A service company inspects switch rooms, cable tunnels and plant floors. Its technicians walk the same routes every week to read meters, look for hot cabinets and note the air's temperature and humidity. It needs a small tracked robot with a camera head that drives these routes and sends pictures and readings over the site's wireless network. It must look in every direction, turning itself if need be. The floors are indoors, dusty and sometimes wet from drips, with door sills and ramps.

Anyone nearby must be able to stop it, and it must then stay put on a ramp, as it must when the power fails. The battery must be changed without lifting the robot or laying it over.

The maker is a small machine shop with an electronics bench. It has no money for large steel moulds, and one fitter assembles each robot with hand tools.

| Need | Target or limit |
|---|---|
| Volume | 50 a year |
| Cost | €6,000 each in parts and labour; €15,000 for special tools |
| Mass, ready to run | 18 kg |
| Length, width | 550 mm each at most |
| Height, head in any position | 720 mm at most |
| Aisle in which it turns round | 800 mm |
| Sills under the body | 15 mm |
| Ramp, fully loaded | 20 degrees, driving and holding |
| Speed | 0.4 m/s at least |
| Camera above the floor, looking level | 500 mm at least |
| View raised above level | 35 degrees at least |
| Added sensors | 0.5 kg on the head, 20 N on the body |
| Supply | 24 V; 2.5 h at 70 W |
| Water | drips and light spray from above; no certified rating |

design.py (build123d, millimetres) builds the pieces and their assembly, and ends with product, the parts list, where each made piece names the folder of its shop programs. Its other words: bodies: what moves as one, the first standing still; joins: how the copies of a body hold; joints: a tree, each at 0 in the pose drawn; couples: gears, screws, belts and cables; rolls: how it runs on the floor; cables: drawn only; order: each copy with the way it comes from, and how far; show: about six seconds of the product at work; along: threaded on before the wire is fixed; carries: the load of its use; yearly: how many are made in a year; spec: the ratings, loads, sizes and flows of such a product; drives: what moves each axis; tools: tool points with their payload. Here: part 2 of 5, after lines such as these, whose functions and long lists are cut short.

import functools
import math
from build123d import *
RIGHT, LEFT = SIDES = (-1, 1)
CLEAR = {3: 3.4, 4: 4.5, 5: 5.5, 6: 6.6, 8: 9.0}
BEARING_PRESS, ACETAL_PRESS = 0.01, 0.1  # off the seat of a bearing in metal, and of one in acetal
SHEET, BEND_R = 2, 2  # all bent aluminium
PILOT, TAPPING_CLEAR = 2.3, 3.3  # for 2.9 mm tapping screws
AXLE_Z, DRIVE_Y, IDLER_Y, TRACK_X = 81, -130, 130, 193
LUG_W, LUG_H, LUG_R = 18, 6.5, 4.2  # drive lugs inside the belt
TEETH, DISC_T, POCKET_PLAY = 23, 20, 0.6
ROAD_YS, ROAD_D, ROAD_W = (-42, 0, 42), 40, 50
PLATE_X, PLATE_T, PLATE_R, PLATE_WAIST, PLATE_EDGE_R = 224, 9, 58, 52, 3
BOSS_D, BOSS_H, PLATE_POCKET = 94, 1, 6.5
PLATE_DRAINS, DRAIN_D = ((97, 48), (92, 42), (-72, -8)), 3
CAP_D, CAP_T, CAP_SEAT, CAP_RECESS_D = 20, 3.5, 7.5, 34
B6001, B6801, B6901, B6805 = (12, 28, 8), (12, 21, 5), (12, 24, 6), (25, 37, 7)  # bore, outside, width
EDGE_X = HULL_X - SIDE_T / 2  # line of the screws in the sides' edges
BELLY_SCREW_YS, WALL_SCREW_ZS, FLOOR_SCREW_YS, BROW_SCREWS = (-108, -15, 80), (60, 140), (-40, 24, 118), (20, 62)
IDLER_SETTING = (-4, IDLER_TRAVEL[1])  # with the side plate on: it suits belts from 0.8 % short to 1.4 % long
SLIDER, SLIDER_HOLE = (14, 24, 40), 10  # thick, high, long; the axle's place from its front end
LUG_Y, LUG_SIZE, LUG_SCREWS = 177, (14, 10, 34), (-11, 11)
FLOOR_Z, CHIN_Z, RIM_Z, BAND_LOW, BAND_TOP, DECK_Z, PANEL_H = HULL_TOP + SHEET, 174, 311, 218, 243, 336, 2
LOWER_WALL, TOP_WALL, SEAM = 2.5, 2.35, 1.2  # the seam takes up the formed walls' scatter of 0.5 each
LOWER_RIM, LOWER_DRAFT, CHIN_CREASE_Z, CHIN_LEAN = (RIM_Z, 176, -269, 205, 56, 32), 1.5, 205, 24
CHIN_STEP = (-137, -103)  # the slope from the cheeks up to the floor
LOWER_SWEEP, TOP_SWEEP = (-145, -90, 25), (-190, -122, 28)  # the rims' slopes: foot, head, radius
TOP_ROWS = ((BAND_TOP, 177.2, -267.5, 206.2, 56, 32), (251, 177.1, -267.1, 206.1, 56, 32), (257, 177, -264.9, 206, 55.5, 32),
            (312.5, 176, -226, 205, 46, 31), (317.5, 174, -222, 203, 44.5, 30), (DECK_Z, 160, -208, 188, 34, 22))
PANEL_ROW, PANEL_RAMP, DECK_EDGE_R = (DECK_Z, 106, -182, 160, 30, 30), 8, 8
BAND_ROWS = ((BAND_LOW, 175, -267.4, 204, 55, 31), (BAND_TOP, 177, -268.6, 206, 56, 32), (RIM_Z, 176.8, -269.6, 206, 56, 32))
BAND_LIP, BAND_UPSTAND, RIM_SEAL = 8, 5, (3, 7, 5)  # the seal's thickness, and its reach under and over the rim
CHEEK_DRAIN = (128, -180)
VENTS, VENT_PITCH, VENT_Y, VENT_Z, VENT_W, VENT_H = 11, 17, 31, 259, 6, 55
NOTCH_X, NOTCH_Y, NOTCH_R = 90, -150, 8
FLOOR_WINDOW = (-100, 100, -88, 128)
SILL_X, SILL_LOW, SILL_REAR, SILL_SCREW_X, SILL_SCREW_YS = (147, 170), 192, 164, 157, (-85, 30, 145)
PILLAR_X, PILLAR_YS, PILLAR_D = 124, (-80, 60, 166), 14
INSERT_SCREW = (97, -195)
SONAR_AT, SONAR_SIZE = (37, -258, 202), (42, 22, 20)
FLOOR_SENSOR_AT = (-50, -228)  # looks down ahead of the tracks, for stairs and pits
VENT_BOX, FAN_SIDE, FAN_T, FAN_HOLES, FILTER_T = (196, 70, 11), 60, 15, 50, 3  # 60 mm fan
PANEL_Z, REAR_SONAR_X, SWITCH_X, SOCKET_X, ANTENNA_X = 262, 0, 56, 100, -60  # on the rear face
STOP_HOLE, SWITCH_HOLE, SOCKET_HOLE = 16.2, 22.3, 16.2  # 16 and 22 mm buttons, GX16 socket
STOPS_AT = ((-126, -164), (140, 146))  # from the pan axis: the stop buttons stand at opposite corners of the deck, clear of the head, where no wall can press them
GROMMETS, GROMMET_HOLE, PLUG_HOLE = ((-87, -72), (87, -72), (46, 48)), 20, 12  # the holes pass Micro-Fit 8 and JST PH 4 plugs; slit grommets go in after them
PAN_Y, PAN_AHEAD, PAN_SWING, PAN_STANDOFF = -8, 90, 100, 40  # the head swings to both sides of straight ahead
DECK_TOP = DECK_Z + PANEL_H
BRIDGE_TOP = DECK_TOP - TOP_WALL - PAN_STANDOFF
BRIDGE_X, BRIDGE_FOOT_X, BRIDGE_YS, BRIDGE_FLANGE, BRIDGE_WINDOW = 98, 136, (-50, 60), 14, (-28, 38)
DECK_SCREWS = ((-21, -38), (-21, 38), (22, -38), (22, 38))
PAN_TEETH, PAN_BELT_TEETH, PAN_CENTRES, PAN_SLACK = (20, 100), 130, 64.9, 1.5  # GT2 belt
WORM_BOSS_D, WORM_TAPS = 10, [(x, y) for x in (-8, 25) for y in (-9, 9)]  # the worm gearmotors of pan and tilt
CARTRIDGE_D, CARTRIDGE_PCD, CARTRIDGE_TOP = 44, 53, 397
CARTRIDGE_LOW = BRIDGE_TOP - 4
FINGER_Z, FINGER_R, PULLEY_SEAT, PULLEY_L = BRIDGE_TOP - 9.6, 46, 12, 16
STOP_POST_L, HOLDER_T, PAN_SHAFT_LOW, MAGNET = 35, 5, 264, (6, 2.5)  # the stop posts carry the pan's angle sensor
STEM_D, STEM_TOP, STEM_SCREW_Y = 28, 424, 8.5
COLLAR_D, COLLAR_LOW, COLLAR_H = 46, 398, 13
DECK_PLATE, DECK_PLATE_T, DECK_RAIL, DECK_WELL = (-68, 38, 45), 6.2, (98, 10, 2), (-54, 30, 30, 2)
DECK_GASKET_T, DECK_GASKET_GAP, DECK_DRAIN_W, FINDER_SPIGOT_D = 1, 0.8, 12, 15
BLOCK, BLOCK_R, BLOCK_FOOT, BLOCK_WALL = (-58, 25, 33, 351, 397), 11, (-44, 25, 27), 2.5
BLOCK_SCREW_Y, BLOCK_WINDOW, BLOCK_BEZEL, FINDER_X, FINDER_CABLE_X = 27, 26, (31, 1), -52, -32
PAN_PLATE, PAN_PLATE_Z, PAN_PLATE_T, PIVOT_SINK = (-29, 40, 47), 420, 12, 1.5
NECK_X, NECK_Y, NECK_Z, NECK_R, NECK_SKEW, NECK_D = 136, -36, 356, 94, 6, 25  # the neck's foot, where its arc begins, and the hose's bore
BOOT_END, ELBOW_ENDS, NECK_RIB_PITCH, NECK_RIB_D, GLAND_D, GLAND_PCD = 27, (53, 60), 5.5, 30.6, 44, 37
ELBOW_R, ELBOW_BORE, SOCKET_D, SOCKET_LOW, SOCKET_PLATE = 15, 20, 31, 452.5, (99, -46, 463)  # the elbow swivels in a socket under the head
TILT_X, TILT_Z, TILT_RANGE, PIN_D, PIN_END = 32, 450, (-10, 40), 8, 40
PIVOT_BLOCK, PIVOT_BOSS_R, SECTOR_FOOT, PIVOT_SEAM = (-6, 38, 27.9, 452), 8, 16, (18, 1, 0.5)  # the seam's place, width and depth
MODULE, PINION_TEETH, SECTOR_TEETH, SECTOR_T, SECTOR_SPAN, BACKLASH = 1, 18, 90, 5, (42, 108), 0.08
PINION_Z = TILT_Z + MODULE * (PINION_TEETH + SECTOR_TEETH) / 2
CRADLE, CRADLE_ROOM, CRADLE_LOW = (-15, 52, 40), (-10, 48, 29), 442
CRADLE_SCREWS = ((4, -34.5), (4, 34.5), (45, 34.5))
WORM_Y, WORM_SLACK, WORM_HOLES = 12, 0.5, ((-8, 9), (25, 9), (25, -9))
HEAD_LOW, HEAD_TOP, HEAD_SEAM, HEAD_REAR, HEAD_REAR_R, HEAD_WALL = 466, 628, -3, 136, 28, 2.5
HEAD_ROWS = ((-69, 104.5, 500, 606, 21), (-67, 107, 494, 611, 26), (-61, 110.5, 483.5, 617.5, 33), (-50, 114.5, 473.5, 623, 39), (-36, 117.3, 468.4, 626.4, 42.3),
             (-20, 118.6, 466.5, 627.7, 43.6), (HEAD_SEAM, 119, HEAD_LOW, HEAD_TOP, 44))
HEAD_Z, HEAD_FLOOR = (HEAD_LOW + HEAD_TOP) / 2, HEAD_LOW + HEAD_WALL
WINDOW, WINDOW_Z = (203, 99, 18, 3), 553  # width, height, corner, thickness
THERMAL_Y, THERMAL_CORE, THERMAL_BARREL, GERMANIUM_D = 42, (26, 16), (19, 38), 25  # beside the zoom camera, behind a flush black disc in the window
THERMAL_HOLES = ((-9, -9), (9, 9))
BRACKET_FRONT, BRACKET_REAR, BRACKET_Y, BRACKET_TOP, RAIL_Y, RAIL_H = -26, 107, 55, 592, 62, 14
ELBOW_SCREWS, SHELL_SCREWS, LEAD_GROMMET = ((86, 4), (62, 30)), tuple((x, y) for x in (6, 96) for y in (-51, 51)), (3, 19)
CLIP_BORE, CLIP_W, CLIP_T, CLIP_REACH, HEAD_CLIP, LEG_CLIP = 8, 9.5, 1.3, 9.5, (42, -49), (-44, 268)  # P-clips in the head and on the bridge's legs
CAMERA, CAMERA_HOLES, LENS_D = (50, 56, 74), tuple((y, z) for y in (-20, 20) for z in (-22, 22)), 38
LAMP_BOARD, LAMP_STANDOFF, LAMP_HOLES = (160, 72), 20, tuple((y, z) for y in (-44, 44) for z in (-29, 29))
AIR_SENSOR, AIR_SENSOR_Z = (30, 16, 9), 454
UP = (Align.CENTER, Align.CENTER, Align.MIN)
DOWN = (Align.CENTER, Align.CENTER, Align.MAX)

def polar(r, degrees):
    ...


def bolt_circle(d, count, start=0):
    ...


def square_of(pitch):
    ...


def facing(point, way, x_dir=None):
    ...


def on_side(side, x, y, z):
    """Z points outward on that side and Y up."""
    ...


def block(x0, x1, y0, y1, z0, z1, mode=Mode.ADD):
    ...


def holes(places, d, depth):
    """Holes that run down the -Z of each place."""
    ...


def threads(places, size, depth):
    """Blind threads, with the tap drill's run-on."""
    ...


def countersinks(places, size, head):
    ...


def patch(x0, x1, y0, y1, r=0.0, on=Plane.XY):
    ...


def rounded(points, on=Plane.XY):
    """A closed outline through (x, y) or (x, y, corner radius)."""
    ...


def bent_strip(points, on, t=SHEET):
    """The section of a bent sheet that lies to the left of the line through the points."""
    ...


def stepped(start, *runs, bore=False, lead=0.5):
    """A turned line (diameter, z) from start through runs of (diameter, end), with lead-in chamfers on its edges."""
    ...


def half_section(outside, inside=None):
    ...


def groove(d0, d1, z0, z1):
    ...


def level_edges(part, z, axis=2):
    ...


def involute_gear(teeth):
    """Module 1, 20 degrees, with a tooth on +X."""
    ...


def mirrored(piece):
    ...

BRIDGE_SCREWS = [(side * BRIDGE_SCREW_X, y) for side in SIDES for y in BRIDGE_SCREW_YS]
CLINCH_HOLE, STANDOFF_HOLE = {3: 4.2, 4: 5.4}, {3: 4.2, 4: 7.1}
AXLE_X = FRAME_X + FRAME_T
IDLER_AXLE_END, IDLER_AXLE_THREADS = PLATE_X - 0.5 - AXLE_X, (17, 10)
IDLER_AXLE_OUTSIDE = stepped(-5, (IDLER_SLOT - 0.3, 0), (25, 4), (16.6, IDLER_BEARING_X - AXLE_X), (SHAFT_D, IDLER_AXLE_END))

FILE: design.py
def make_idler_axle():
    with BuildPart() as axle:
        revolve(half_section(IDLER_AXLE_OUTSIDE), Axis.Z)
        threads([facing((0, 0, -5), (0, 0, -1))], 8, IDLER_AXLE_THREADS[0])
        threads([(0, 0, IDLER_AXLE_END)], 5, IDLER_AXLE_THREADS[1])
    return axle.part


SLIDER_THREAD = 22


def make_idler_slider():
    thick, high, long = SLIDER
    with BuildPart() as slider:
        block(-thick / 2, thick / 2, -SLIDER_HOLE, long - SLIDER_HOLE, -high / 2, high / 2)
        holes([facing((thick / 2, 0, 0), (1, 0, 0))], CLEAR[8], thick)
        threads([facing((0, long - SLIDER_HOLE, 0), (0, 1, 0))], 6, SLIDER_THREAD)
    return slider.part


def make_tension_lug():
    with BuildPart() as lug_block:
        Box(*LUG_SIZE)
        holes([facing((0, LUG_SIZE[1] / 2, 0), (0, 1, 0))], CLEAR[6], LUG_SIZE[1])
        holes([facing((LUG_SIZE[0] / 2, 0, z), (1, 0, 0)) for z in LUG_SCREWS], 5, LUG_SIZE[0])
    return lug_block.part


ROAD_SEAT = TRACK_X - ROAD_W / 2 - AXLE_X
ROAD_AXLE_END, ROAD_AXLE_THREAD = ROAD_SEAT + ROAD_W + 3, 16
ROAD_AXLE_OUTSIDE = stepped(0, (20, ROAD_SEAT - 2), (15, ROAD_SEAT), (B6901[0], ROAD_AXLE_END))
ROAD_CLIP_GROOVE = (11.5, ROAD_SEAT + ROAD_W, ROAD_SEAT + ROAD_W + 1.1)  # DIN 471, 12 mm


def make_road_axle():
    with BuildPart() as axle:
        revolve(half_section(ROAD_AXLE_OUTSIDE), Axis.Z)
        groove(ROAD_CLIP_GROOVE[0], B6901[0] + 1, *ROAD_CLIP_GROOVE[1:])
        threads([facing((0, 0, 0), (0, 0, -1))], 8, ROAD_AXLE_THREAD)
    return axle.part


ROAD_OUTSIDE, ROAD_GROOVE_D = stepped(-ROAD_W / 2, (ROAD_D, ROAD_W / 2), lead=1), ROAD_D - 2 * LUG_H - 2
ROAD_BORE = B6901[1] - ACETAL_PRESS
ROAD_INSIDE = stepped(-ROAD_W / 2, (ROAD_BORE, B6901[2] - ROAD_W / 2), (19, ROAD_W / 2 - B6901[2]), (ROAD_BORE, ROAD_W / 2), bore=True)


def make_road_wheel():
    with BuildPart() as wheel:
        revolve(half_section(ROAD_OUTSIDE, ROAD_INSIDE), Axis.Z)
        groove(ROAD_GROOVE_D, ROAD_D + 1, -DISC_T / 2, DISC_T / 2)
    return wheel.part


PLATE_BEARING_Z, PLATE_BORE, PLATE_SLOT, CAP_RECESS_Y = CAP_SEAT - B6801[2], 18, 6, IDLER_Y + sum(IDLER_SETTING) / 2


def plate_pocket():
    """Lightens the side plate from behind, and leaves a boss at each wheel"""
    rim, boss = 6, 34
    with BuildSketch() as pocket:
        with Locations((0, (PLATE_R - PLATE_WAIST) / 2)):
            SlotOverall(IDLER_Y - DRIVE_Y + 2 * (PLATE_WAIST - rim), PLATE_R + PLATE_WAIST - 2 * rim)
        with Locations((DRIVE_Y, 0), (IDLER_Y, 0)):
            Circle(boss / 2, mode=Mode.SUBTRACT)
    return pocket.sketch


@functools.cache
def make_left_side_plate():
    top = PLATE_T + BOSS_H
    with BuildPart() as plate:
        with BuildSketch() as outline:
            with Locations((DRIVE_Y, 0), (IDLER_Y, 0)):
                Circle(PLATE_R)
            add(patch(DRIVE_Y, IDLER_Y, -PLATE_WAIST, PLATE_R))
            fillet([v for v in outline.vertices() if abs(v.Y + PLATE_WAIST) < 0.01], 12)
        extrude(amount=PLATE_T)
        fillet(level_edges(plate.part, PLATE_T), PLATE_EDGE_R)
        with Locations((DRIVE_Y, 0), (IDLER_Y, 0)):
            Cylinder(BOSS_D / 2, top, align=UP)
        extrude(plate_pocket(), PLATE_POCKET, mode=Mode.SUBTRACT)
        holes([(DRIVE_Y, 0, top)], B6801[1] - BEARING_PRESS, top - PLATE_BEARING_Z)
        holes([(DRIVE_Y, 0, top)], PLATE_BORE, top)
        holes([(CAP_RECESS_Y, 0, top)], CAP_RECESS_D, BOSS_H)
        with BuildSketch():  # room for the idler's setting, under its cap
            with Locations((CAP_RECESS_Y, 0)):
                SlotCenterToCenter(IDLER_SETTING[1] - IDLER_SETTING[0], PLATE_SLOT)
        extrude(amount=top, mode=Mode.SUBTRACT)
        holes([(*p, top) for p in PLATE_DRAINS], DRAIN_D, top)
    return plate.part


def make_right_side_plate():
    return mirrored(make_left_side_plate())


CAP_OUTSIDE = stepped(0, (14.8, 0.5), (CAP_D, CAP_T))
CAP_INSIDE = [(CLEAR[5], 0), (CLEAR[5], CAP_T - 2.85), (11.2, CAP_T)]  # ISO 10642 M5


def make_end_cap():
    with BuildPart() as cap:
        revolve(half_section(CAP_OUTSIDE, CAP_INSIDE), Axis.Z)
    return cap.part


# ---------------------------------------------------------------- body

def plan(z, half, front, rear, r_front, r_rear):
    return rounded([(-half, front, r_front), (half, front, r_front), (half, rear, r_rear), (-half, rear, r_rear)], Plane.XY.offset(z))


def inset(row, by, z=None):
    return (row[0] if z is None else z, row[1] - by, row[2] + by, row[3] - by, row[4] - by, row[5] - by)


def wall_row(z, wall=0.0):
    """The lower shell's drafted wall at that height."""
    return inset(LOWER_RIM, wall + (RIM_Z - z) * math.tan(math.radians(LOWER_DRAFT)), z)


def on_wall(side, y, z, wall=0.0):
    """A place on the lower shell's side; Z points out."""
    out, drop = polar(1, LOWER_DRAFT)
    return facing((side * wall_row(z, wall)[1], y, z), (side * out, 0, -drop), (0, side, 0))


def on_vent(side, y):
    """A slot is cut square to the far wall, on which the shell then lies."""
    return on_wall(side, y, VENT_Z) * Rot(-2 * LOWER_DRAFT, 0, 0)


def on_rear(x):
    out, drop = polar(1, LOWER_DRAFT)
    return facing((x, wall_row(PANEL_Z)[3], PANEL_Z), (0, out, -drop), (-1, 0, 0))


@functools.cache
def tub(wall):
    """The lower shell's sides and cheeks, that far inside their outer face."""
    crease, low = wall_row(CHIN_CREASE_Z + 0.23 * wall, wall), CHIN_Z - 4
    with BuildPart() as form:
        loft([plan(*inset(crease, (crease[0] - low) * math.tan(math.radians(CHIN_LEAN)), low)), plan(*crease), plan(*wall_row(RIM_Z + 20, wall))], ruled=True)
        fillet(level_edges(form.part, crease[0]), 26 - wall)
    return form.part


@functools.cache
def lower_form(wall):
    shift = wall * math.tan(math.atan2(FLOOR_Z - CHIN_Z, CHIN_STEP[1] - CHIN_STEP[0]) / 2)
    underside = [(-300, CHIN_Z + wall), (CHIN_STEP[0] - shift, CHIN_Z + wall, 14 - wall), (CHIN_STEP[1] - shift, FLOOR_Z + wall, 8 + wall), (300, FLOOR_Z + wall)]
    with BuildPart() as form:
        add(tub(wall))
        extrude(rounded([*underside, (300, RIM_Z + 5 + wall), (-300, RIM_Z + 5 + wall)], Plane.YZ), 200, both=True, mode=Mode.INTERSECT)
        below = [f for f in form.faces() if f.normal_at().Z < -0.6]
        rim = [e for f in below for e in f.edges() if sum(e.is_same(other) for g in below for other in g.edges()) == 1]
        fillet(rim, 6 - wall)
    return form.part


def rim_line(sweep, low, high, rounded_head=False):
    """A shell's rim seen from the side, from the nose to the tail."""
    foot, head, r = sweep
    return [(-300, low), (foot, low, r), (head, high, r if rounded_head else 0), (300, high)]


LOWER_RIM_LINE = rim_line(LOWER_SWEEP, BAND_LOW, RIM_Z)
TOP_RIM_LINE = rim_line(TOP_SWEEP, BAND_TOP, RIM_Z + SEAM, True)
VENT_YS = [VENT_Y + VENT_PITCH * (k - (VENTS - 1) / 2) for k in range(VENTS)]
PILLARS = [(side * PILLAR_X, y) for side in SIDES for y in PILLAR_YS]
SILL_SCREWS = [(side * SILL_SCREW_X, y) for side in SIDES for y in SILL_SCREW_YS]
INSERT_SCREWS = [(side * INSERT_SCREW[0], INSERT_SCREW[1]) for side in SIDES]
FLOOR_SCREWS = [(side * EDGE_X, y) for side in SIDES for y in FLOOR_SCREW_YS]
CHEEK_DRAINS = [(side * CHEEK_DRAIN[0], CHEEK_DRAIN[1]) for side in SIDES]
REAR_HOLES = ((REAR_SONAR_X, SWITCH_HOLE), (SWITCH_X, SWITCH_HOLE), (SOCKET_X, SOCKET_HOLE))
FLOOR_TOP = FLOOR_Z + LOWER_WALL


def above(line):
    return rounded([*line, (300, 400), (-300, 400)], Plane.YZ)


def below(line):
    return rounded([*line, (300, 100), (-300, 100)], Plane.YZ)


@functools.cache
def make_lower_shell():
    with BuildPart() as shell:
        add(lower_form(0))
        add(lower_form(LOWER_WALL), mode=Mode.SUBTRACT)
        extrude(above(LOWER_RIM_LINE), 200, both=True, mode=Mode.SUBTRACT)
        extrude(patch(-NOTCH_X, NOTCH_X, -300, NOTCH_Y, NOTCH_R), RIM_Z, mode=Mode.SUBTRACT)
        extrude(patch(*FLOOR_WINDOW, 10), RIM_Z, mode=Mode.SUBTRACT)
        with BuildSketch(*[Plane(on_vent(side, y)) for side in SIDES for y in VENT_YS]):
            SlotOverall(VENT_H, VENT_W, rotation=90)
        extrude(amount=6, both=True, mode=Mode.SUBTRACT)
        holes([(*p, FLOOR_TOP + 1) for p in PILLARS + FLOOR_SCREWS + BRIDGE_SCREWS], 5, 4)
        holes([(*p, FLOOR_TOP + 1) for p in SILL_SCREWS] + [(*p, CHIN_Z + 3) for p in INSERT_SCREWS + CHEEK_DRAINS], CLEAR[3], 4)
        for x, d in REAR_HOLES:
            holes([on_rear(x) * Pos(0, 0, 1)], d, 5)
    return shell.part


@functools.cache
def top_form(wall):
    skirt, *rows = TOP_ROWS
    within = ((1, 0.2), (1, 0.35), (1, 0.2), (0.88, 0.5), (0.5, 1))  # how far a row of the inner face lies inward and down, in walls
    with BuildPart() as form:
        loft([plan(*inset(skirt, wall - 0.1, BAND_TOP - 5 - wall)),
              *[plan(*inset(row, wall * inward, row[0] - wall * down)) for row, (inward, down) in zip(rows, within)]], ruled=True)
        fillet(level_edges(form.part, DECK_Z - wall), DECK_EDGE_R - wall)
        loft([plan(*inset(PANEL_ROW, wall / 8, DECK_Z - wall)), plan(*inset(PANEL_ROW, PANEL_RAMP + wall / 8, DECK_TOP - wall))], ruled=True)
    return form.part


GLAND_SCREWS = [(NECK_X + x, NECK_Y + y) for x, y in bolt_circle(GLAND_PCD, 3, 180)]
DECK_OPENINGS = (((0, 0), CARTRIDGE_D + 2), ((FINDER_CABLE_X, 0), FINDER_SPIGOT_D + 1), ((NECK_X, NECK_Y), NECK_D + 2), *[(spot, STOP_HOLE) for spot in STOPS_AT])


@functools.cache
def make_top_shell():
    with BuildPart() as shell:
        add(top_form(0))
        add(top_form(TOP_WALL), mode=Mode.SUBTRACT)
        extrude(below(TOP_RIM_LINE), 200, both=True, mode=Mode.SUBTRACT)
        for (x, y), d in DECK_OPENINGS:
            holes([(x, PAN_Y + y, DECK_TOP + 1)], d, 9)
        holes([(x, PAN_Y + y, DECK_TOP + 1) for x, y in DECK_SCREWS], CLEAR[4], 9)
        holes([(x, PAN_Y + y, DECK_TOP + 1) for x, y in GLAND_SCREWS], CLEAR[3], 9)
        holes([(*p, DECK_TOP + 1) for p in PILLARS], INSERT_HOLE[0] + 0.2, 9)  # for the deck's inserts, which hold added sensors
    return shell.part


def band_edge(rise, top):
    """The top shell's rim round the nose, moved up and forward by so much."""
    foot, head, r = TOP_SWEEP
    return rim_line((foot - rise, head - rise, r), BAND_TOP + rise, top, True)


def make_nose_band():
    """Fills the gap between the shells; its lip is bonded inside the lower one, and its upstand turns the rain behind the top one's skirt."""
    foot, head, r = LOWER_SWEEP
    with BuildPart() as skin:
        loft([plan(*row) for row in BAND_ROWS], ruled=True)
        extrude(below(LOWER_RIM_LINE), 200, both=True, mode=Mode.SUBTRACT)
    with BuildPart() as upstand:
        add(tub(LOWER_WALL + 1))
        extrude(above(band_edge(BAND_UPSTAND, RIM_Z + 2.5)), 200, both=True, mode=Mode.SUBTRACT)
        extrude(below(rim_line((foot, head + 14, r), BAND_LOW + 1, RIM_Z - 2)), 200, both=True, mode=Mode.SUBTRACT)
        block(-200, 200, RIM_SEAL_FRONT, 300, 0, 400, Mode.SUBTRACT)
    with BuildPart() as band:
        add(tub(LOWER_WALL + 0.3))
        extrude(below(rim_line((foot + 5, head + 14, r), BAND_LOW - BAND_LIP, RIM_Z)), 200, both=True, mode=Mode.SUBTRACT)
        block(-NOTCH_X - 1, NOTCH_X + 1, -300, 0, 0, BAND_LOW, Mode.SUBTRACT)
        add(skin.part)
        extrude(above(band_edge(-SEAM, RIM_Z - 0.2)), 200, both=True, mode=Mode.SUBTRACT)
        add(upstand.part)
        add(tub(LOWER_WALL + 2.3), mode=Mode.SUBTRACT)
    return band.part


RIM_SEAL_FRONT = LOWER_SWEEP[1] + 14


def make_rim_seal():
    """Stuck inside the lower shell's rim, from the band round the tail; it stands behind the seam as a lip that the top shell bends in by 1.5"""
    thick, under, over = RIM_SEAL
    with BuildPart() as seal:
        for wall, mode in ((LOWER_WALL, Mode.ADD), (LOWER_WALL + thick, Mode.SUBTRACT)):
            loft([plan(*wall_row(z, wall)) for z in (RIM_Z - under, RIM_Z + over)], ruled=True, mode=mode)
        block(-200, 200, -300, RIM_SEAL_FRONT, 0, 400, Mode.SUBTRACT)
    return seal.part


@functools.cache
def make_left_sill():
    inner, outer = SILL_X
    lean = (CHIN_STEP[1] - CHIN_STEP[0]) / (FLOOR_Z - CHIN_Z)
    nose = [(CHIN_STEP[1] + 3, FLOOR_Z), (CHIN_STEP[1] + 3 - lean * (FLOOR_Z - SILL_LOW), SILL_LOW), (-200, SILL_LOW), (-200, FLOOR_Z)]
    with BuildPart() as sill:
        loft([rounded([(inner, -130), (outer - k, -130), (outer - k, SILL_REAR - k, 18 - k), (inner, SILL_REAR - k)], Plane.XY.offset(z)) for z, k in ((SILL_LOW, 2), (FLOOR_Z, -1))], ruled=True)
        fillet([e for e in level_edges(sill.part, SILL_LOW) if e.center().X > inner + 0.5 and e.center().Y > -129], 4)
        extrude(rounded(nose, Plane.YZ), 200, mode=Mode.SUBTRACT)
        for front, rear in zip(SILL_SCREW_YS, SILL_SCREW_YS[1:]):
            extrude(patch(inner + 2, outer - 4, front + 5, rear - 5, 3, Plane.XY.offset(SILL_LOW + 2.5)), 20, mode=Mode.SUBTRACT)
        holes([(SILL_SCREW_X, y, FLOOR_Z) for y in SILL_SCREW_YS], PILOT, 10)
    return sill.part


def make_right_sill():
    return mirrored(make_left_sill())


INSERT_TOP, INSERT_WALL, SONAR_CABLE_AT, POD_CABLE_AT = BAND_LOW - 0.3, 2.2, (-66, 190), (-218, 202)
FINDER, FINDER_SCREW_Y, FINDER_EARS = (30, 30, 14), 18.5, (7, 9)  # the laser range finders; their ears lie behind the window
FLOOR_SENSOR_SCREWS = [(FLOOR_SENSOR_AT[0] + way * FINDER_SCREW_Y, FLOOR_SENSOR_AT[1]) for way in (-1, 1)]
POD_SIDE = SONAR_AT[0] - SONAR_SIZE[0] / 2 - INSERT_WALL


def make_nose_insert():
    """Lines the notch under the nose; it carries the ultrasonic sensor in a pod, and the floor sensor on its roof."""
    x, y, z = SONAR_AT
    w, h, deep = SONAR_SIZE
    half, wall, ledge = NOTCH_X - 0.4, INSERT_WALL, CHIN_Z + LOWER_WALL
    with BuildPart() as insert:
        extrude(patch(-half, half, -300, NOTCH_Y - 0.4, NOTCH_R, Plane.XY.offset(CHIN_Z)), INSERT_TOP - CHIN_Z)
        add(tub(0.5), mode=Mode.INTERSECT)
        extrude(patch(wall - half, half - wall, -320, NOTCH_Y - 0.4 - wall, NOTCH_R - wall), INSERT_TOP - wall, mode=Mode.SUBTRACT)
        for a, b in INSERT_SCREWS:
            block(math.copysign(half - 1, a), a + math.copysign(6, a), b - 9, b + 9, ledge, ledge + 10)
        holes([facing((*p, ledge), (0, 0, -1)) for p in INSERT_SCREWS], PILOT, 10)
        extrude(patch(POD_SIDE, x + w / 2 + wall, y + 2, y + 54, 2, Plane.XY.offset(z - h / 2 - wall)), INSERT_TOP - 1 - z + h / 2 + wall)
        block(x - w / 2 - 0.2, x + w / 2 + 0.2, y, y + deep, z - h / 2, z + h / 2 + 0.3, Mode.SUBTRACT)
        block(x - w / 2 + 3, x + w / 2 - 3, y + deep - 1, y + 51, z - h / 2, INSERT_TOP + 1, Mode.SUBTRACT)
        block(x - w / 2, x, y + deep + 6, y + 51, z - h / 2, INSERT_TOP + 1, Mode.SUBTRACT)
        holes([(x, y + deep / 2, z - h / 2)], CLEAR[3], wall)
        holes([facing((x - w / 2, *POD_CABLE_AT), (1, 0, 0)), facing((SONAR_CABLE_AT[0], NOTCH_Y, SONAR_CABLE_AT[1]), (0, 1, 0))], PLUG_HOLE, 4)
        with Locations(*[(*p, INSERT_TOP) for p in FLOOR_SENSOR_SCREWS]):
            Cylinder(3.2, FINDER_EARS[0], align=UP)
        holes([(*p, INSERT_TOP + FINDER_EARS[0]) for p in FLOOR_SENSOR_SCREWS], PILOT, FINDER_EARS[0] + 1.2)
        with Locations((*FLOOR_SENSOR_AT, INSERT_TOP)):
            Box(BLOCK_WINDOW, BLOCK_WINDOW, wall, align=DOWN, mode=Mode.SUBTRACT)
    return insert.part


def make_vent_box():
    """Bonded behind a row of slots: the filter mat slides in from above, and the left one carries the fan"""
    w, h, deep = VENT_BOX
    with BuildPart() as box:
        extrude(patch(-w / 2, w / 2, -h / 2, h / 2, 6), -deep)
        extrude(patch(3 - w / 2, w / 2 - 3, 3 - h / 2, h / 2 - 3, 3), 2 - deep, mode=Mode.SUBTRACT)
        block(3 - w / 2, w / 2 - 3, 0, h / 2, -FILTER_T, 0, Mode.SUBTRACT)
        with Locations(*[(x, y, -FILTER_T) for x, y in square_of(FAN_HOLES) + [(-68, 0), (68, 0)]]):
            Cylinder(3.5, deep - FILTER_T, align=DOWN)
        holes([(0, 0, 0)], FAN_SIDE - 4, deep)
        holes([(x, y, 0) for x, y in square_of(FAN_HOLES)], 2.8, deep)
    return box.part


def make_filter_mat():
    w, h, _ = VENT_BOX
    with BuildPart() as mat:
        extrude(patch(3.2 - w / 2, w / 2 - 3.2, 3.2 - h / 2, h / 2 + 8, 3), FILTER_T)
    return mat.part


PILLAR_L, INSERT_HOLE = DECK_Z - TOP_WALL - FLOOR_TOP, (5, 12)


def make_pillar():
    with BuildPart() as pillar:
        Cylinder(PILLAR_D / 2, PILLAR_L, align=UP)
        holes([facing((0, 0, 0), (0, 0, -1)), (0, 0, PILLAR_L)], *INSERT_HOLE)
    return pillar.part


# ---------------------------------------------------------------- pan drive and mast; the pan axis is Z

PAN_MOTOR_SCREWS = [(y - PAN_CENTRES, -x) for x, y in WORM_TAPS]
CARTRIDGE_SCREWS = bolt_circle(CARTRIDGE_PCD, 4, 45)


def make_bridge():
    top, x, (front, rear) = BRIDGE_TOP - SHEET, BRIDGE_X - SHEET, BRIDGE_YS
    bend, lip = BEND_R + SHEET, BRIDGE_TOP - BRIDGE_FLANGE
    with BuildPart() as bridge:
        extrude(bent_strip([(-BRIDGE_FOOT_X, FLOOR_TOP), (-x, FLOOR_TOP), (-x, top), (x, top), (x, FLOOR_TOP), (BRIDGE_FOOT_X, FLOOR_TOP)], Plane.XZ.offset(-rear)), rear - front)
        extrude(bent_strip([(front - bend + 1, lip), (front - bend + 1, top), (rear + bend - 1, top), (rear + bend - 1, lip)], Plane.YZ), x - 2 * bend, both=True)
        extrude(patch(*BRIDGE_WINDOW, FLOOR_TOP + 16, top - 16, 10, Plane.YZ), BRIDGE_X + 1, both=True, mode=Mode.SUBTRACT)  # lets the air through
        with BuildSketch(Plane.XY.offset(top)):
            with Locations(*PAN_MOTOR_SCREWS):
                SlotCenterToCenter(2 * PAN_SLACK, CLEAR[3])
            with Locations((-PAN_CENTRES, 0)):
                SlotCenterToCenter(2 * PAN_SLACK, WORM_BOSS_D + 0.4)
        extrude(amount=SHEET, mode=Mode.SUBTRACT)
        holes([(0, 0, BRIDGE_TOP)], CARTRIDGE_D + 0.3, SHEET)
        holes([on_side(side, BRIDGE_X, *LEG_CLIP) for side in SIDES], STANDOFF_HOLE[3], SHEET)
        holes([(*p, BRIDGE_TOP) for p in [*CARTRIDGE_SCREWS, *DECK_SCREWS]], CLEAR[4], SHEET)
        holes([(x, y - PAN_Y, FLOOR_TOP + SHEET) for x, y in BRIDGE_SCREWS], CLINCH_HOLE[4], SHEET)
        holes([(side * EDGE_X, y - PAN_Y, FLOOR_TOP + SHEET) for side in SIDES for y in FLOOR_SCREW_YS[:2]], 9, SHEET)  # the floor screws' heads locate the feet
    return bridge.part


CARTRIDGE_FLANGE = BRIDGE_TOP + 6
CARTRIDGE_OUTSIDE = stepped(CARTRIDGE_LOW, (CARTRIDGE_D, BRIDGE_TOP), (62, CARTRIDGE_FLANGE), (CARTRIDGE_D, CARTRIDGE_TOP))
CARTRIDGE_SEAT, CARTRIDGE_SEAL_GROOVE = B6805[1] - BEARING_PRESS, (41.8, DECK_TOP + 2, DECK_TOP + 4)  # O-ring 41 x 1.5, in the deck plate's bore
CARTRIDGE_INSIDE = stepped(CARTRIDGE_LOW, (CARTRIDGE_SEAT, CARTRIDGE_LOW + B6805[2]), (35, CARTRIDGE_TOP - B6805[2]), (CARTRIDGE_SEAT, CARTRIDGE_TOP), bore=True, lead=0.4)


def make_pan_cartridge():
    with BuildPart() as cartridge:
        revolve(half_section(CARTRIDGE_OUTSIDE, CARTRIDGE_INSIDE), Axis.Z)
        groove(CARTRIDGE_SEAL_GROOVE[0], CARTRIDGE_D + 1, *CARTRIDGE_SEAL_GROOVE[1:])
        holes([(*p, CARTRIDGE_FLANGE) for p in CARTRIDGE_SCREWS], 4, 6)
    return cartridge.part


PAN_SHAFT_OUTSIDE = stepped(PAN_SHAFT_LOW, (PULLEY_SEAT - 0.02, FINGER_Z), (B6805[0] - 0.01, CARTRIDGE_TOP), (STEM_D - 0.04, STEM_TOP))
PAN_CLIP_GROOVES, PULLEY_FLAT, STEM_THREAD = [(23.9, z - 1.3, z) for z in (CARTRIDGE_LOW, CARTRIDGE_TOP - B6805[2])], 5, 12  # DIN 471, 25 mm, under each bearing
STEM_SCREWS, FINGER_FLATS = [(0, way * STEM_SCREW_Y) for way in (-1, 1)], 19


def make_pan_shaft():
    with BuildPart() as shaft:
        revolve(half_section(PAN_SHAFT_OUTSIDE), Axis.Z)
        for d, low, top in PAN_CLIP_GROOVES:
            groove(d, B6805[0] + 1, low, top)
        block(PULLEY_FLAT, 10, -10, 10, PAN_SHAFT_LOW, FINGER_Z, Mode.SUBTRACT)
        for side in SIDES:
            block(-20, 20, side * FINGER_FLATS / 2, side * 20, FINGER_Z, FINGER_Z + SHEET, Mode.SUBTRACT)
        holes([facing((0, 0, PAN_SHAFT_LOW), (0, 0, -1))], MAGNET[0] + 0.1, MAGNET[1])
        threads([(*p, STEM_TOP) for p in STEM_SCREWS], 5, STEM_THREAD)
    return shaft.part


def make_stop_finger():
    """Turns with the shaft, midway between the stop posts when the head looks ahead."""
    with BuildSketch() as opening:
        Circle(B6805[0] / 2 + 0.15)
        Rectangle(FINGER_FLATS + 0.3, 30, mode=Mode.INTERSECT)
    with BuildPart() as finger:
        with BuildSketch():
            Circle(17)
            add(rounded([(0, -16), (FINGER_R, -5, 2), (FINGER_R, 5, 2), (0, 16)]))
            add(opening.sketch, mode=Mode.SUBTRACT)
        extrude(amount=SHEET)
    return finger.part


HOLDER_TOP, SENSOR_HOLES = BRIDGE_TOP - SHEET - STOP_POST_L, ((-13, -2), (-23, -2))  # an angle sensor's holes, from its axis


def make_sensor_holder():
    """Hangs on the stop posts, with the pan's angle sensor under the shaft's magnet."""
    x, y = DECK_SCREWS[1]
    with BuildPart() as holder:
        extrude(rounded([(x - 7, -y - 6, 5), (x + 6, -y - 6, 5), (x + 6, -16), (9, -8, 3), (9, 13, 3), (x + 6, 21), (x + 6, y + 6, 5), (x - 7, y + 6, 5)]), -HOLDER_T)
        holes([(*p, 0) for p in DECK_SCREWS[:2]], CLEAR[4], HOLDER_T)
        holes([(*p, 0) for p in SENSOR_HOLES], PILOT, HOLDER_T)
    return holder.part


DECK_PLATE_LOW, FOOT_SCREWS = DECK_TOP + DECK_GASKET_GAP, ((-28, -16), (-28, 16))
DECK_PLATE_TOP = DECK_PLATE_LOW + DECK_PLATE_T


def deck_outline():
    front, rear, half = DECK_PLATE
    end, width, _ = DECK_RAIL
    return rounded([(front, -half, 24), (end, -half), (end, width - half), (rear, width - half, 6), (rear, half - width, 6), (end, half - width), (end, half), (front, half, 24)])


def make_deck_plate():
    (_, rear, half), (end, _, thick), (_, well_end, _, well) = DECK_PLATE, DECK_RAIL, DECK_WELL
    with BuildPart() as plate:
        extrude(deck_outline(), DECK_PLATE_T)
        block(rear, end, -half, half, thick, DECK_PLATE_T, Mode.SUBTRACT)
        extrude(patch(*DECK_WELL[:2], -DECK_WELL[2], DECK_WELL[2], 10, Plane.XY.offset(DECK_PLATE_T)), -well, mode=Mode.SUBTRACT)
        block(well_end, rear, -DECK_DRAIN_W / 2, DECK_DRAIN_W / 2, DECK_PLATE_T - well, DECK_PLATE_T, Mode.SUBTRACT)  # the well drains on to the deck
        holes([(0, 0, DECK_PLATE_T)], CARTRIDGE_D + 0.2, DECK_PLATE_T)
        countersinks([facing((0, 0, 0), (0, 0, -1))], CARTRIDGE_D + 0.2, CARTRIDGE_D + 1.4)
        holes([(FINDER_CABLE_X, 0, DECK_PLATE_T)], FINDER_SPIGOT_D + 0.5, DECK_PLATE_T)
        holes([(*p, DECK_PLATE_T) for p in DECK_SCREWS], CLEAR[4], DECK_PLATE_T)
        countersinks([(*p, DECK_PLATE_T) for p in DECK_SCREWS], CLEAR[4], 9)
        holes([(*p, DECK_PLATE_T) for p in FOOT_SCREWS], CLEAR[3], DECK_PLATE_T)
        countersinks([facing((*p, 0), (0, 0, -1)) for p in FOOT_SCREWS], CLEAR[3], 6.8)
    return plate.part


def make_deck_gasket():
    """Seals the deck plate on the shell, and grips the cable's spigot"""
    with BuildPart() as gasket:
        extrude(deck_outline(), DECK_GASKET_T)
        holes([(0, 0, DECK_GASKET_T)], CARTRIDGE_D + 0.4, DECK_GASKET_T)
        holes([(FINDER_CABLE_X, 0, DECK_GASKET_T)], FINDER_SPIGOT_D - 0.5, DECK_GASKET_T)
        holes([(*p, DECK_GASKET_T) for p in DECK_SCREWS], CLEAR[4], DECK_GASKET_T)
    return gasket.part


BLOCK_Z, BLOCK_FOOT_Z = (BLOCK[3] + BLOCK[4]) / 2, DECK_PLATE_TOP - DECK_WELL[3]


@functools.cache
def sensor_block():
    """The grey block round the cartridge, before it is split."""
    front, rear, half, low, top = BLOCK
    with BuildPart() as room:
        block(FINDER_X, -CARTRIDGE_D / 2 + 4, BLOCK_WALL - half, half - BLOCK_WALL, low + BLOCK_WALL, top - BLOCK_WALL)
        fillet(room.edges().filter_by(Axis.X), BLOCK_R - BLOCK_WALL + 1)
        extrude(patch(front + BLOCK_WALL, rear, BLOCK_WALL - half - 0.5, half + 0.5 - BLOCK_WALL, BLOCK_R + 1), top, mode=Mode.INTERSECT)
    with BuildPart() as body:
        block(front, rear, -half, half, low, top)
        fillet(body.edges().filter_by(Axis.Z), BLOCK_R + 3)
        fillet(level_edges(body.part, low) + level_edges(body.part, top), BLOCK_R - 3)
        extrude(patch(*BLOCK_FOOT[:2], -BLOCK_FOOT[2], BLOCK_FOOT[2], 16, Plane.XY.offset(BLOCK_FOOT_Z)), low + 6 - BLOCK_FOOT_Z)
        add(room.part, mode=Mode.SUBTRACT)
        holes([(0, 0, top)], CARTRIDGE_D + 0.6, top)
    return body.part


BLOCK_SCREWS = [facing((5, way * BLOCK_SCREW_Y, BLOCK_Z), (1, 0, 0)) for way in (-1, 1)]
FINDER_SCREWS = [facing((FINDER_X + FINDER_EARS[1], way * FINDER_SCREW_Y, BLOCK_Z), (1, 0, 0)) for way in (-1, 1)]


def make_block_front():
    with BuildPart() as half:
        add(sensor_block())
        block(0, 60, -60, 60, 0, 500, Mode.SUBTRACT)
        block(-20, 0, -22.6, 22.6, BLOCK_Z - 15.5, BLOCK_Z + 15.5, Mode.SUBTRACT)  # the range finder's way in
        with Locations(*[place * Pos(0, 0, -2) for place in FINDER_SCREWS]):
            Cylinder(3.2, 8, align=DOWN)
        holes(FINDER_SCREWS, PILOT, 11)
        with BuildSketch(Plane.YZ.offset(BLOCK[0] + 1)):
            with Locations((0, BLOCK_Z)):
                RectangleRounded(BLOCK_BEZEL[0], BLOCK_BEZEL[0], 5)
        extrude(amount=-1 - BLOCK_BEZEL[1])
        extrude(patch(-BLOCK_WINDOW / 2, BLOCK_WINDOW / 2, BLOCK_Z - BLOCK_WINDOW / 2, BLOCK_Z + BLOCK_WINDOW / 2, 3, Plane.YZ.offset(FINDER_X + 1)), -10, mode=Mode.SUBTRACT)
        holes(BLOCK_SCREWS, PILOT, 16)
        with Locations((FINDER_CABLE_X, 0, DECK_TOP - TOP_WALL)):  # the cable's spigot passes the deck, and stands above the block's floor
            Cylinder(FINDER_SPIGOT_D / 2, BLOCK[3] + BLOCK_WALL + 4 - DECK_TOP + TOP_WALL, align=UP)
        holes([(FINDER_CABLE_X, 0, BLOCK_Z)], PLUG_HOLE, BLOCK_Z)
        holes([facing((*p, BLOCK_FOOT_Z), (0, 0, -1)) for p in FOOT_SCREWS], 4, 9)
    return half.part


def make_block_rear():
    with BuildPart() as half:
        add(sensor_block())
        block(-100, 0, -60, 60, 0, 500, Mode.SUBTRACT)
        holes(BLOCK_SCREWS, TAPPING_CLEAR, 6)
        holes([place * Pos(0, 0, 30) for place in BLOCK_SCREWS], 6.2, 30)
    return half.part


COLLAR_OUTSIDE = stepped(0, (COLLAR_D, COLLAR_H), lead=2)
COLLAR_INSIDE, COLLAR_SCREW_Z = stepped(0, (40, 5), (STEM_D, COLLAR_H), bore=True, lead=0.4), 8.7


def make_collar():
    """Rain cap over the V-ring."""
    with BuildPart() as collar:
        revolve(half_section(COLLAR_OUTSIDE, COLLAR_INSIDE), Axis.Z)
        holes([facing((0, COLLAR_D / 2, COLLAR_SCREW_Z), (0, 1, 0))], 4, COLLAR_D / 2)
    return collar.part


PIVOT_LOW = PAN_PLATE_Z + PAN_PLATE_T - PIVOT_SINK


def make_pan_plate():
    front, rear, half = PAN_PLATE
    with BuildPart() as plate:
        extrude(patch(front, rear, -half, half, 6), PAN_PLATE_T)
        fillet(level_edges(plate.part, 0) + level_edges(plate.part, PAN_PLATE_T), 2)
        block(PIVOT_BLOCK[0] - 6, rear, -PIVOT_BLOCK[2] - 0.1, PIVOT_BLOCK[2] + 0.1, PAN_PLATE_T - PIVOT_SINK, PAN_PLATE_T, Mode.SUBTRACT)
        fillet([e for e in plate.edges().filter_by(Axis.Z) if abs(e.center().X - PIVOT_BLOCK[0] + 6) < 0.01], 5)
        holes([facing((0, 0, 0), (0, 0, -1))], STEM_D, STEM_TOP - PAN_PLATE_Z)
        holes([(*p, PAN_PLATE_T) for p in STEM_SCREWS], CLEAR[5], PAN_PLATE_T)
    return plate.part


# ---------------------------------------------------------------- tilt; the pivot block and the gears are drawn with the tilt axis on Z and Y up

PIVOT_SCREW_SEAT, SECTOR_SLOT = PIVOT_BLOCK[3] - 6, (-SECTOR_T / 2 - 0.2, SECTOR_T / 2)
SECTOR_SCREW, SECTOR_THREAD, PIN_SCREW_Z = (-9, -11.5), 10, 16  # one set screw clamps the sector in its slot, the other locks the pin

def make_pivot_block():
    (front, rear, half, top), (seam, width, deep) = PIVOT_BLOCK, PIVOT_SEAM
    with BuildPart() as pivot:
        with BuildSketch() as outline:
            add(patch(front - TILT_X, rear - TILT_X, PIVOT_LOW - TILT_Z, top - TILT_Z))
            Circle(PIVOT_BOSS_R)
            fillet([v for v in outline.vertices() if abs(math.hypot(v.X, v.Y) - PIVOT_BOSS_R) < 0.01 and abs(v.Y) > 0.1 and (v.X < 0 or v.Y < -1)], 6.5)
        extrude(amount=half, both=True)
        block(front - TILT_X, 20, -SECTOR_FOOT, 20, *SECTOR_SLOT, Mode.SUBTRACT)
        for d, length in ((4, half), (5, half + SECTOR_SLOT[0] - SECTOR_THREAD)):
            holes([facing((*SECTOR_SCREW, -half), (0, 0, -1))], d, length)
        holes([facing((0, PIVOT_BOSS_R, PIN_SCREW_Z), (0, 1, 0))], 3, PIVOT_BOSS_R)
        holes([(0, 0, half)], PIN_D, 2 * half)
        countersinks([(0, 0, half)], PIN_D, PIN_D + 1)
        for side in SIDES:
            block(seam - TILT_X - width / 2, seam - TILT_X + width / 2, -30, 10, side * (half - deep), side * half, Mode.SUBTRACT)
        places = [facing((-TILT_X, top - TILT_Z, y), (0, 1, 0)) for _, y in STEM_SCREWS]
        holes(places, CLEAR[5], top - PIVOT_LOW)
        holes(places, 9, top - PIVOT_SCREW_SEAT)
    return pivot.part


def sector_blank():
    """The fixed sector's outline, before its teeth are cut."""
    tip = MODULE * (SECTOR_TEETH / 2 + 1)
    with BuildSketch() as outline:
        add(rounded([(-SECTOR_FOOT, -SECTOR_FOOT), (6, -SECTOR_FOOT), (6, -4), (7, 0), (7, 22, 4), polar(38, SECTOR_SPAN[0]), polar(2 * tip, SECTOR_SPAN[0]),
                     polar(2 * tip, SECTOR_SPAN[1]), polar(38, SECTOR_SPAN[1]), (-7, 22, 4), (-7, 4, 4), (-SECTOR_FOOT, -6)]))
        Circle(tip, mode=Mode.INTERSECT)
    return outline.sketch


def make_tilt_sector():
    with BuildPart() as sector:
        extrude(sector_blank(), SECTOR_T)
        extrude(involute_gear(SECTOR_TEETH), SECTOR_T, mode=Mode.INTERSECT)
        holes([(0, 0, SECTOR_T)], PIN_D, SECTOR_T)
    return sector.part


PIN_OUTSIDE, PIN_GROOVE = stepped(0.5 - PIN_END, (PIN_D - 0.04, PIN_END - 1.7), (9.8, PIN_END)), (7, PIN_SCREW_Z - 1.6, PIN_SCREW_Z + 1.6)


def make_tilt_pin():
    """Slides in by hand; a set screw in its groove locks it, and its end carries the angle sensor's magnet."""
    with BuildPart() as pin:
        revolve(half_section(PIN_OUTSIDE), Axis.Z)
        groove(PIN_GROOVE[0], PIN_D + 1, *PIN_GROOVE[1:])
        holes([facing((0, 0, PIN_OUTSIDE[0][1]), (0, 0, -1))], MAGNET[0] + 0.05, MAGNET[1])
    return pin.part


# The pinion is no more than gripped on its hub: a locked nut sets a disc spring to 245 N, so that it slips at about 0.75 N m, before a push on the head can strip the worm
PINION_W, PINION_BORE, PINION_HUB_D, PINION_SCREW_Z, CLUTCH_D, LINING_T, CLUTCH_WASHER_T, DISC_SPRING_H = 6, 12, 16, -6.7, 10, 1, 2, 0.7
PINION_OUTSIDE = stepped(-PINION_W / 2, (MODULE * (PINION_TEETH + 2), PINION_W / 2), lead=0.3)
CLUTCH_NUT_Z, CLUTCH_PITCH, CLUTCH_THREAD = PINION_W / 2 + CLUTCH_WASHER_T + DISC_SPRING_H, 0.75, (4.2, 11.5)  # M10 x 0.75
CLUTCH_OUTSIDE = stepped(-9.5, (PINION_HUB_D, -PINION_W / 2 - LINING_T), (PINION_BORE - 0.04, PINION_W / 2 - 0.4), (CLUTCH_D, CLUTCH_THREAD[1]), lead=0.3)


def make_tilt_pinion():
    with BuildPart() as pinion:
        revolve(half_section(PINION_OUTSIDE), Axis.Z)
        extrude(involute_gear(PINION_TEETH), PINION_W, both=True, mode=Mode.INTERSECT)
        holes([(0, 0, PINION_W)], PINION_BORE, 2 * PINION_W)
    return pinion.part


def make_clutch_hub():
    with BuildPart() as hub:
        revolve(half_section(CLUTCH_OUTSIDE), Axis.Z)
        holes([(0, 0, CLUTCH_THREAD[1])], 6, 25)  # the worm gearmotor's 6 mm shaft
        holes([facing((PINION_HUB_D / 2, 0, PINION_SCREW_Z), (1, 0, 0))], 3, PINION_HUB_D / 2)
    return hub.part


BUSH_D, CRADLE_THREAD, ANGLE_SCREWS = 10, 10, [(TILT_X + x, TILT_Z + z) for x, z in SENSOR_HOLES]
AIR_SCREW_Y, AIR_LEAD, ANGLE_LEAD, LEAD_HOLE, LEAD_SLIT = -10, (10, 460), (14, 460), 4.85, 2.5


def make_cradle():
    front, rear, half = CRADLE
    with BuildPart() as cradle:
        extrude(patch(front, rear, -half, half, 4, Plane.XY.offset(CRADLE_LOW)), HEAD_FLOOR - CRADLE_LOW)
        extrude(patch(*CRADLE_ROOM[:2], -CRADLE_ROOM[2], CRADLE_ROOM[2], 3.5), HEAD_FLOOR, mode=Mode.SUBTRACT)
        holes([facing((TILT_X, half, TILT_Z), (0, 1, 0))], BUSH_D, 2 * half)
        threads([(*p, HEAD_FLOOR) for p in CRADLE_SCREWS], 4, CRADLE_THREAD)
        holes([facing((x, half, z), (0, 1, 0)) for x, z in ANGLE_SCREWS], 3, half - CRADLE_ROOM[2])
        holes([facing((front, AIR_SCREW_Y, AIR_SENSOR_Z), (-1, 0, 0))], 3, CRADLE_ROOM[0] - front)
        holes([facing((front, *AIR_LEAD), (-1, 0, 0))], LEAD_HOLE, CRADLE_ROOM[0] - front)
        holes([facing((ANGLE_LEAD[0], half, ANGLE_LEAD[1]), (0, 1, 0))], LEAD_HOLE, half - CRADLE_ROOM[2])
        block(front, CRADLE_ROOM[0], AIR_LEAD[0] - LEAD_SLIT / 2, AIR_LEAD[0] + LEAD_SLIT / 2, AIR_LEAD[1], HEAD_FLOOR, Mode.SUBTRACT)  # the leads are laid in from above, plugs and all
        block(ANGLE_LEAD[0] - LEAD_SLIT / 2, ANGLE_LEAD[0] + LEAD_SLIT / 2, CRADLE_ROOM[2], half, ANGLE_LEAD[1], HEAD_FLOOR, Mode.SUBTRACT)
    return cradle.part


NECK = Pos(NECK_X, NECK_Y, 0) * Rot(0, 0, -NECK_SKEW)  # the neck's pieces are drawn about its foot, with its arc in their XZ plane


def on_neck(degrees, out=0.0):
    """A place on the neck's arc; Z points toward the head."""
    x, z = polar(NECK_R + out, degrees)
    return facing((x - NECK_R, 0, NECK_Z + z), (-z, 0, x), (0, 1, 0))


NECK_AXIS, ELBOW_CENTRE = Axis((-NECK_R, 0, NECK_Z), (0, -1, 0)), on_neck(ELBOW_ENDS[1], ELBOW_R).position
SWIVEL_X, HOSE_BORE, HOSE_D, ELBOW_COLLAR = ELBOW_CENTRE.X - ELBOW_R, NECK_D + 0.6, NECK_D + 3, ELBOW_ENDS[1] - 1.5
SWIVEL, SWIVEL_GROOVE = tuple((NECK * Pos(SWIVEL_X, 0, 0)).position)[:2], (23.9, HEAD_FLOOR + 0.2, HEAD_FLOOR + 1.5)  # DIN 471, 25 mm
NECK_RIB_STEP, GLAND_H = math.degrees(NECK_RIB_PITCH / NECK_R), 6


def neck_tube(d, start, end, mode=Mode.ADD):
    with BuildSketch() as round_face:
        Circle(d / 2)
    revolve(on_neck(start) * round_face.sketch, NECK_AXIS, end - start, mode=mode)


def neck_ribs(start, count):
    for k in range(count):
        neck_tube(NECK_RIB_D, start + NECK_RIB_STEP * (k + 0.2), start + NECK_RIB_STEP * (k + 0.8))


def make_neck_gland():
    with BuildPart() as gland:
        revolve(half_section(stepped(0, (GLAND_D, GLAND_H), lead=1), stepped(0, (NECK_D + 2, 1.5), (30.2, GLAND_H), bore=True, lead=0.3)), Axis.Z)
        holes([facing((x, y, 0), (0, 0, -1)) for x, y in bolt_circle(GLAND_PCD, 3, 180)], 1.8, GLAND_H - 0.8)
    return gland.part


def elbow_pipe(d, mode):
    with BuildSketch() as round_face:
        Circle(d / 2)
    revolve(on_neck(ELBOW_ENDS[1]) * round_face.sketch, Axis(ELBOW_CENTRE, (0, 1, 0)), ELBOW_ENDS[1], mode=mode)
    with Locations((SWIVEL_X, 0, ELBOW_CENTRE.Z)):
        Cylinder(d / 2, SWIVEL_GROOVE[2] + 2 - ELBOW_CENTRE.Z, align=UP, mode=mode)


def make_neck_elbow():
    """The hose's cuff is bonded on its spigot; it swivels under the head, so that it always faces the hose's pull."""
    start, end = ELBOW_ENDS
    d, low, top = SWIVEL_GROOVE
    with BuildPart() as elbow:
        neck_tube(HOSE_BORE - 0.2, start, ELBOW_COLLAR)
        neck_tube(NECK_RIB_D, ELBOW_COLLAR, end)
        elbow_pipe(NECK_D, Mode.ADD)
        with Locations((SWIVEL_X, 0, SOCKET_LOW - 0.3)):
            Cylinder(NECK_D / 2 + 2, 2, align=DOWN)
        revolve(patch(SWIVEL_X + d / 2, SWIVEL_X + NECK_D, low, top, on=Plane.XZ), Axis((SWIVEL_X, 0, 0), (0, 0, 1)), mode=Mode.SUBTRACT)
        neck_tube(ELBOW_BORE, start - 1, end, Mode.SUBTRACT)
        elbow_pipe(ELBOW_BORE, Mode.SUBTRACT)
    return elbow.part


def make_neck_socket():
    """Screwed under the head's bracket; it fills the notch by which the rear shell slides past the wired neck."""
    rear, side, low = SOCKET_PLATE
    with BuildPart() as socket:
        extrude(patch(CRADLE[1] + 0.6, rear - 0.4, side + 0.4, CRADLE[2], 4, Plane.XY.offset(low)), HEAD_FLOOR - low)
        with Locations((*SWIVEL, SOCKET_LOW)):
            Cylinder(SOCKET_D / 2 - 0.2, low - SOCKET_LOW, align=UP)
        holes([(*SWIVEL, HEAD_FLOOR)], NECK_D + 0.5, HEAD_FLOOR - SOCKET_LOW)
        countersinks([facing((*SWIVEL, SOCKET_LOW), (0, 0, -1))], NECK_D + 0.5, NECK_D + 1.5)
        holes([(*p, HEAD_FLOOR) for p in ELBOW_SCREWS], CLEAR[4], HEAD_FLOOR - low)
    return socket.part


# ---------------------------------------------------------------- head

BRACKET_Z = HEAD_FLOOR + SHEET
WORM_SCREWS = [facing((TILT_X + x, WORM_Y - SHEET, PINION_Z + z), (0, -1, 0)) for x, z in WORM_HOLES]


def on_bracket(y, z, ahead=0.0):
    """A place on the bracket's front, from the optical axis; Z points forward and Y up."""
    return facing((BRACKET_FRONT - ahead, y, WINDOW_Z + z), (-1, 0, 0), (0, -1, 0))


def make_head_bracket():
    with BuildPart() as bracket:
        extrude(bent_strip([(BRACKET_FRONT, BRACKET_TOP), (BRACKET_FRONT, HEAD_FLOOR), (BRACKET_REAR, HEAD_FLOOR)], Plane.XZ), BRACKET_Y, both=True)
        rails = [(-RAIL_Y, HEAD_FLOOR + RAIL_H), (-RAIL_Y, HEAD_FLOOR), (RAIL_Y, HEAD_FLOOR), (RAIL_Y, HEAD_FLOOR + RAIL_H)]
        extrude(bent_strip(rails, Plane.YZ.offset(HEAD_SEAM + 1)), BRACKET_REAR - HEAD_SEAM - 1)
        extrude(rounded([(13, -40, 3), (76, -40), (76, WORM_Y + 5, 1), (13, WORM_Y + 5, 1), (13, 5), (-7, 5, 2), (-7, -5, 2), (13, -5)], Plane.XY.offset(HEAD_FLOOR)), SHEET, mode=Mode.SUBTRACT)
        holes([(*SWIVEL, BRACKET_Z)], SOCKET_D + 4, SHEET)
        extrude(bent_strip([(WORM_Y - SHEET, PINION_Z + 15), (WORM_Y - SHEET, HEAD_FLOOR), (WORM_Y + 6, HEAD_FLOOR)], Plane.YZ.offset(17)), 47)  # upright for the tilt motor
        with BuildSketch(Plane.XZ.offset(-WORM_Y)):  # the motor slides to set the gears' backlash
            with Locations(*[(TILT_X + x, PINION_Z + z) for x, z in WORM_HOLES]):
                SlotCenterToCenter(2 * WORM_SLACK, CLEAR[3], rotation=90)
            with Locations((TILT_X, PINION_Z)):
                SlotCenterToCenter(2 * WORM_SLACK, WORM_BOSS_D + 0.4, rotation=90)
        extrude(amount=SHEET, mode=Mode.SUBTRACT)
        holes([on_bracket(0, 0)], LENS_D + 1, SHEET)
        holes([on_bracket(*p) for p in CAMERA_HOLES], CLEAR[3], SHEET)
        holes([on_bracket(THERMAL_Y + y, z) for y, z in THERMAL_HOLES], CLEAR[3], SHEET)
        holes([on_bracket(THERMAL_Y, 0), (*LEAD_GROMMET, BRACKET_Z)], PLUG_HOLE, SHEET)
        holes([on_bracket(*p) for p in LAMP_HOLES], STANDOFF_HOLE[3], SHEET)
        holes([(*p, BRACKET_Z) for p in CRADLE_SCREWS], CLEAR[4], SHEET)
        holes([(*p, BRACKET_Z) for p in ELBOW_SCREWS + SHELL_SCREWS], CLINCH_HOLE[4], SHEET)
        holes([(*HEAD_CLIP, BRACKET_Z)], STANDOFF_HOLE[3], SHEET)
    return bracket.part


def head_section(row, wall=0.0, x=None):
    _, half, low, top, r = row
    return patch(wall - half, half - wall, low + wall, top - wall, r - wall, Plane.YZ.offset(row[0] if x is None else x))


def cradle_notch(rear=CRADLE[1] + 0.4, side=-CRADLE[2] - 0.4):
    return patch(CRADLE[0] - 0.4, rear, side, CRADLE[2] + 0.4, 4, Plane.XY.offset(HEAD_LOW - 1))


def seam_flange(x0, x1):
    """The inner flange at the seam; it is open where the bracket passes."""
    seam = HEAD_ROWS[-1]
    with BuildPart() as flange:
        extrude(head_section(seam, 1, x0), x1 - x0)
        extrude(head_section(seam, 9, x0), x1 - x0, mode=Mode.SUBTRACT)
        block(x0, x1, -RAIL_Y - 2, RAIL_Y + 2, 0, HEAD_Z, Mode.SUBTRACT)
    return flange.part
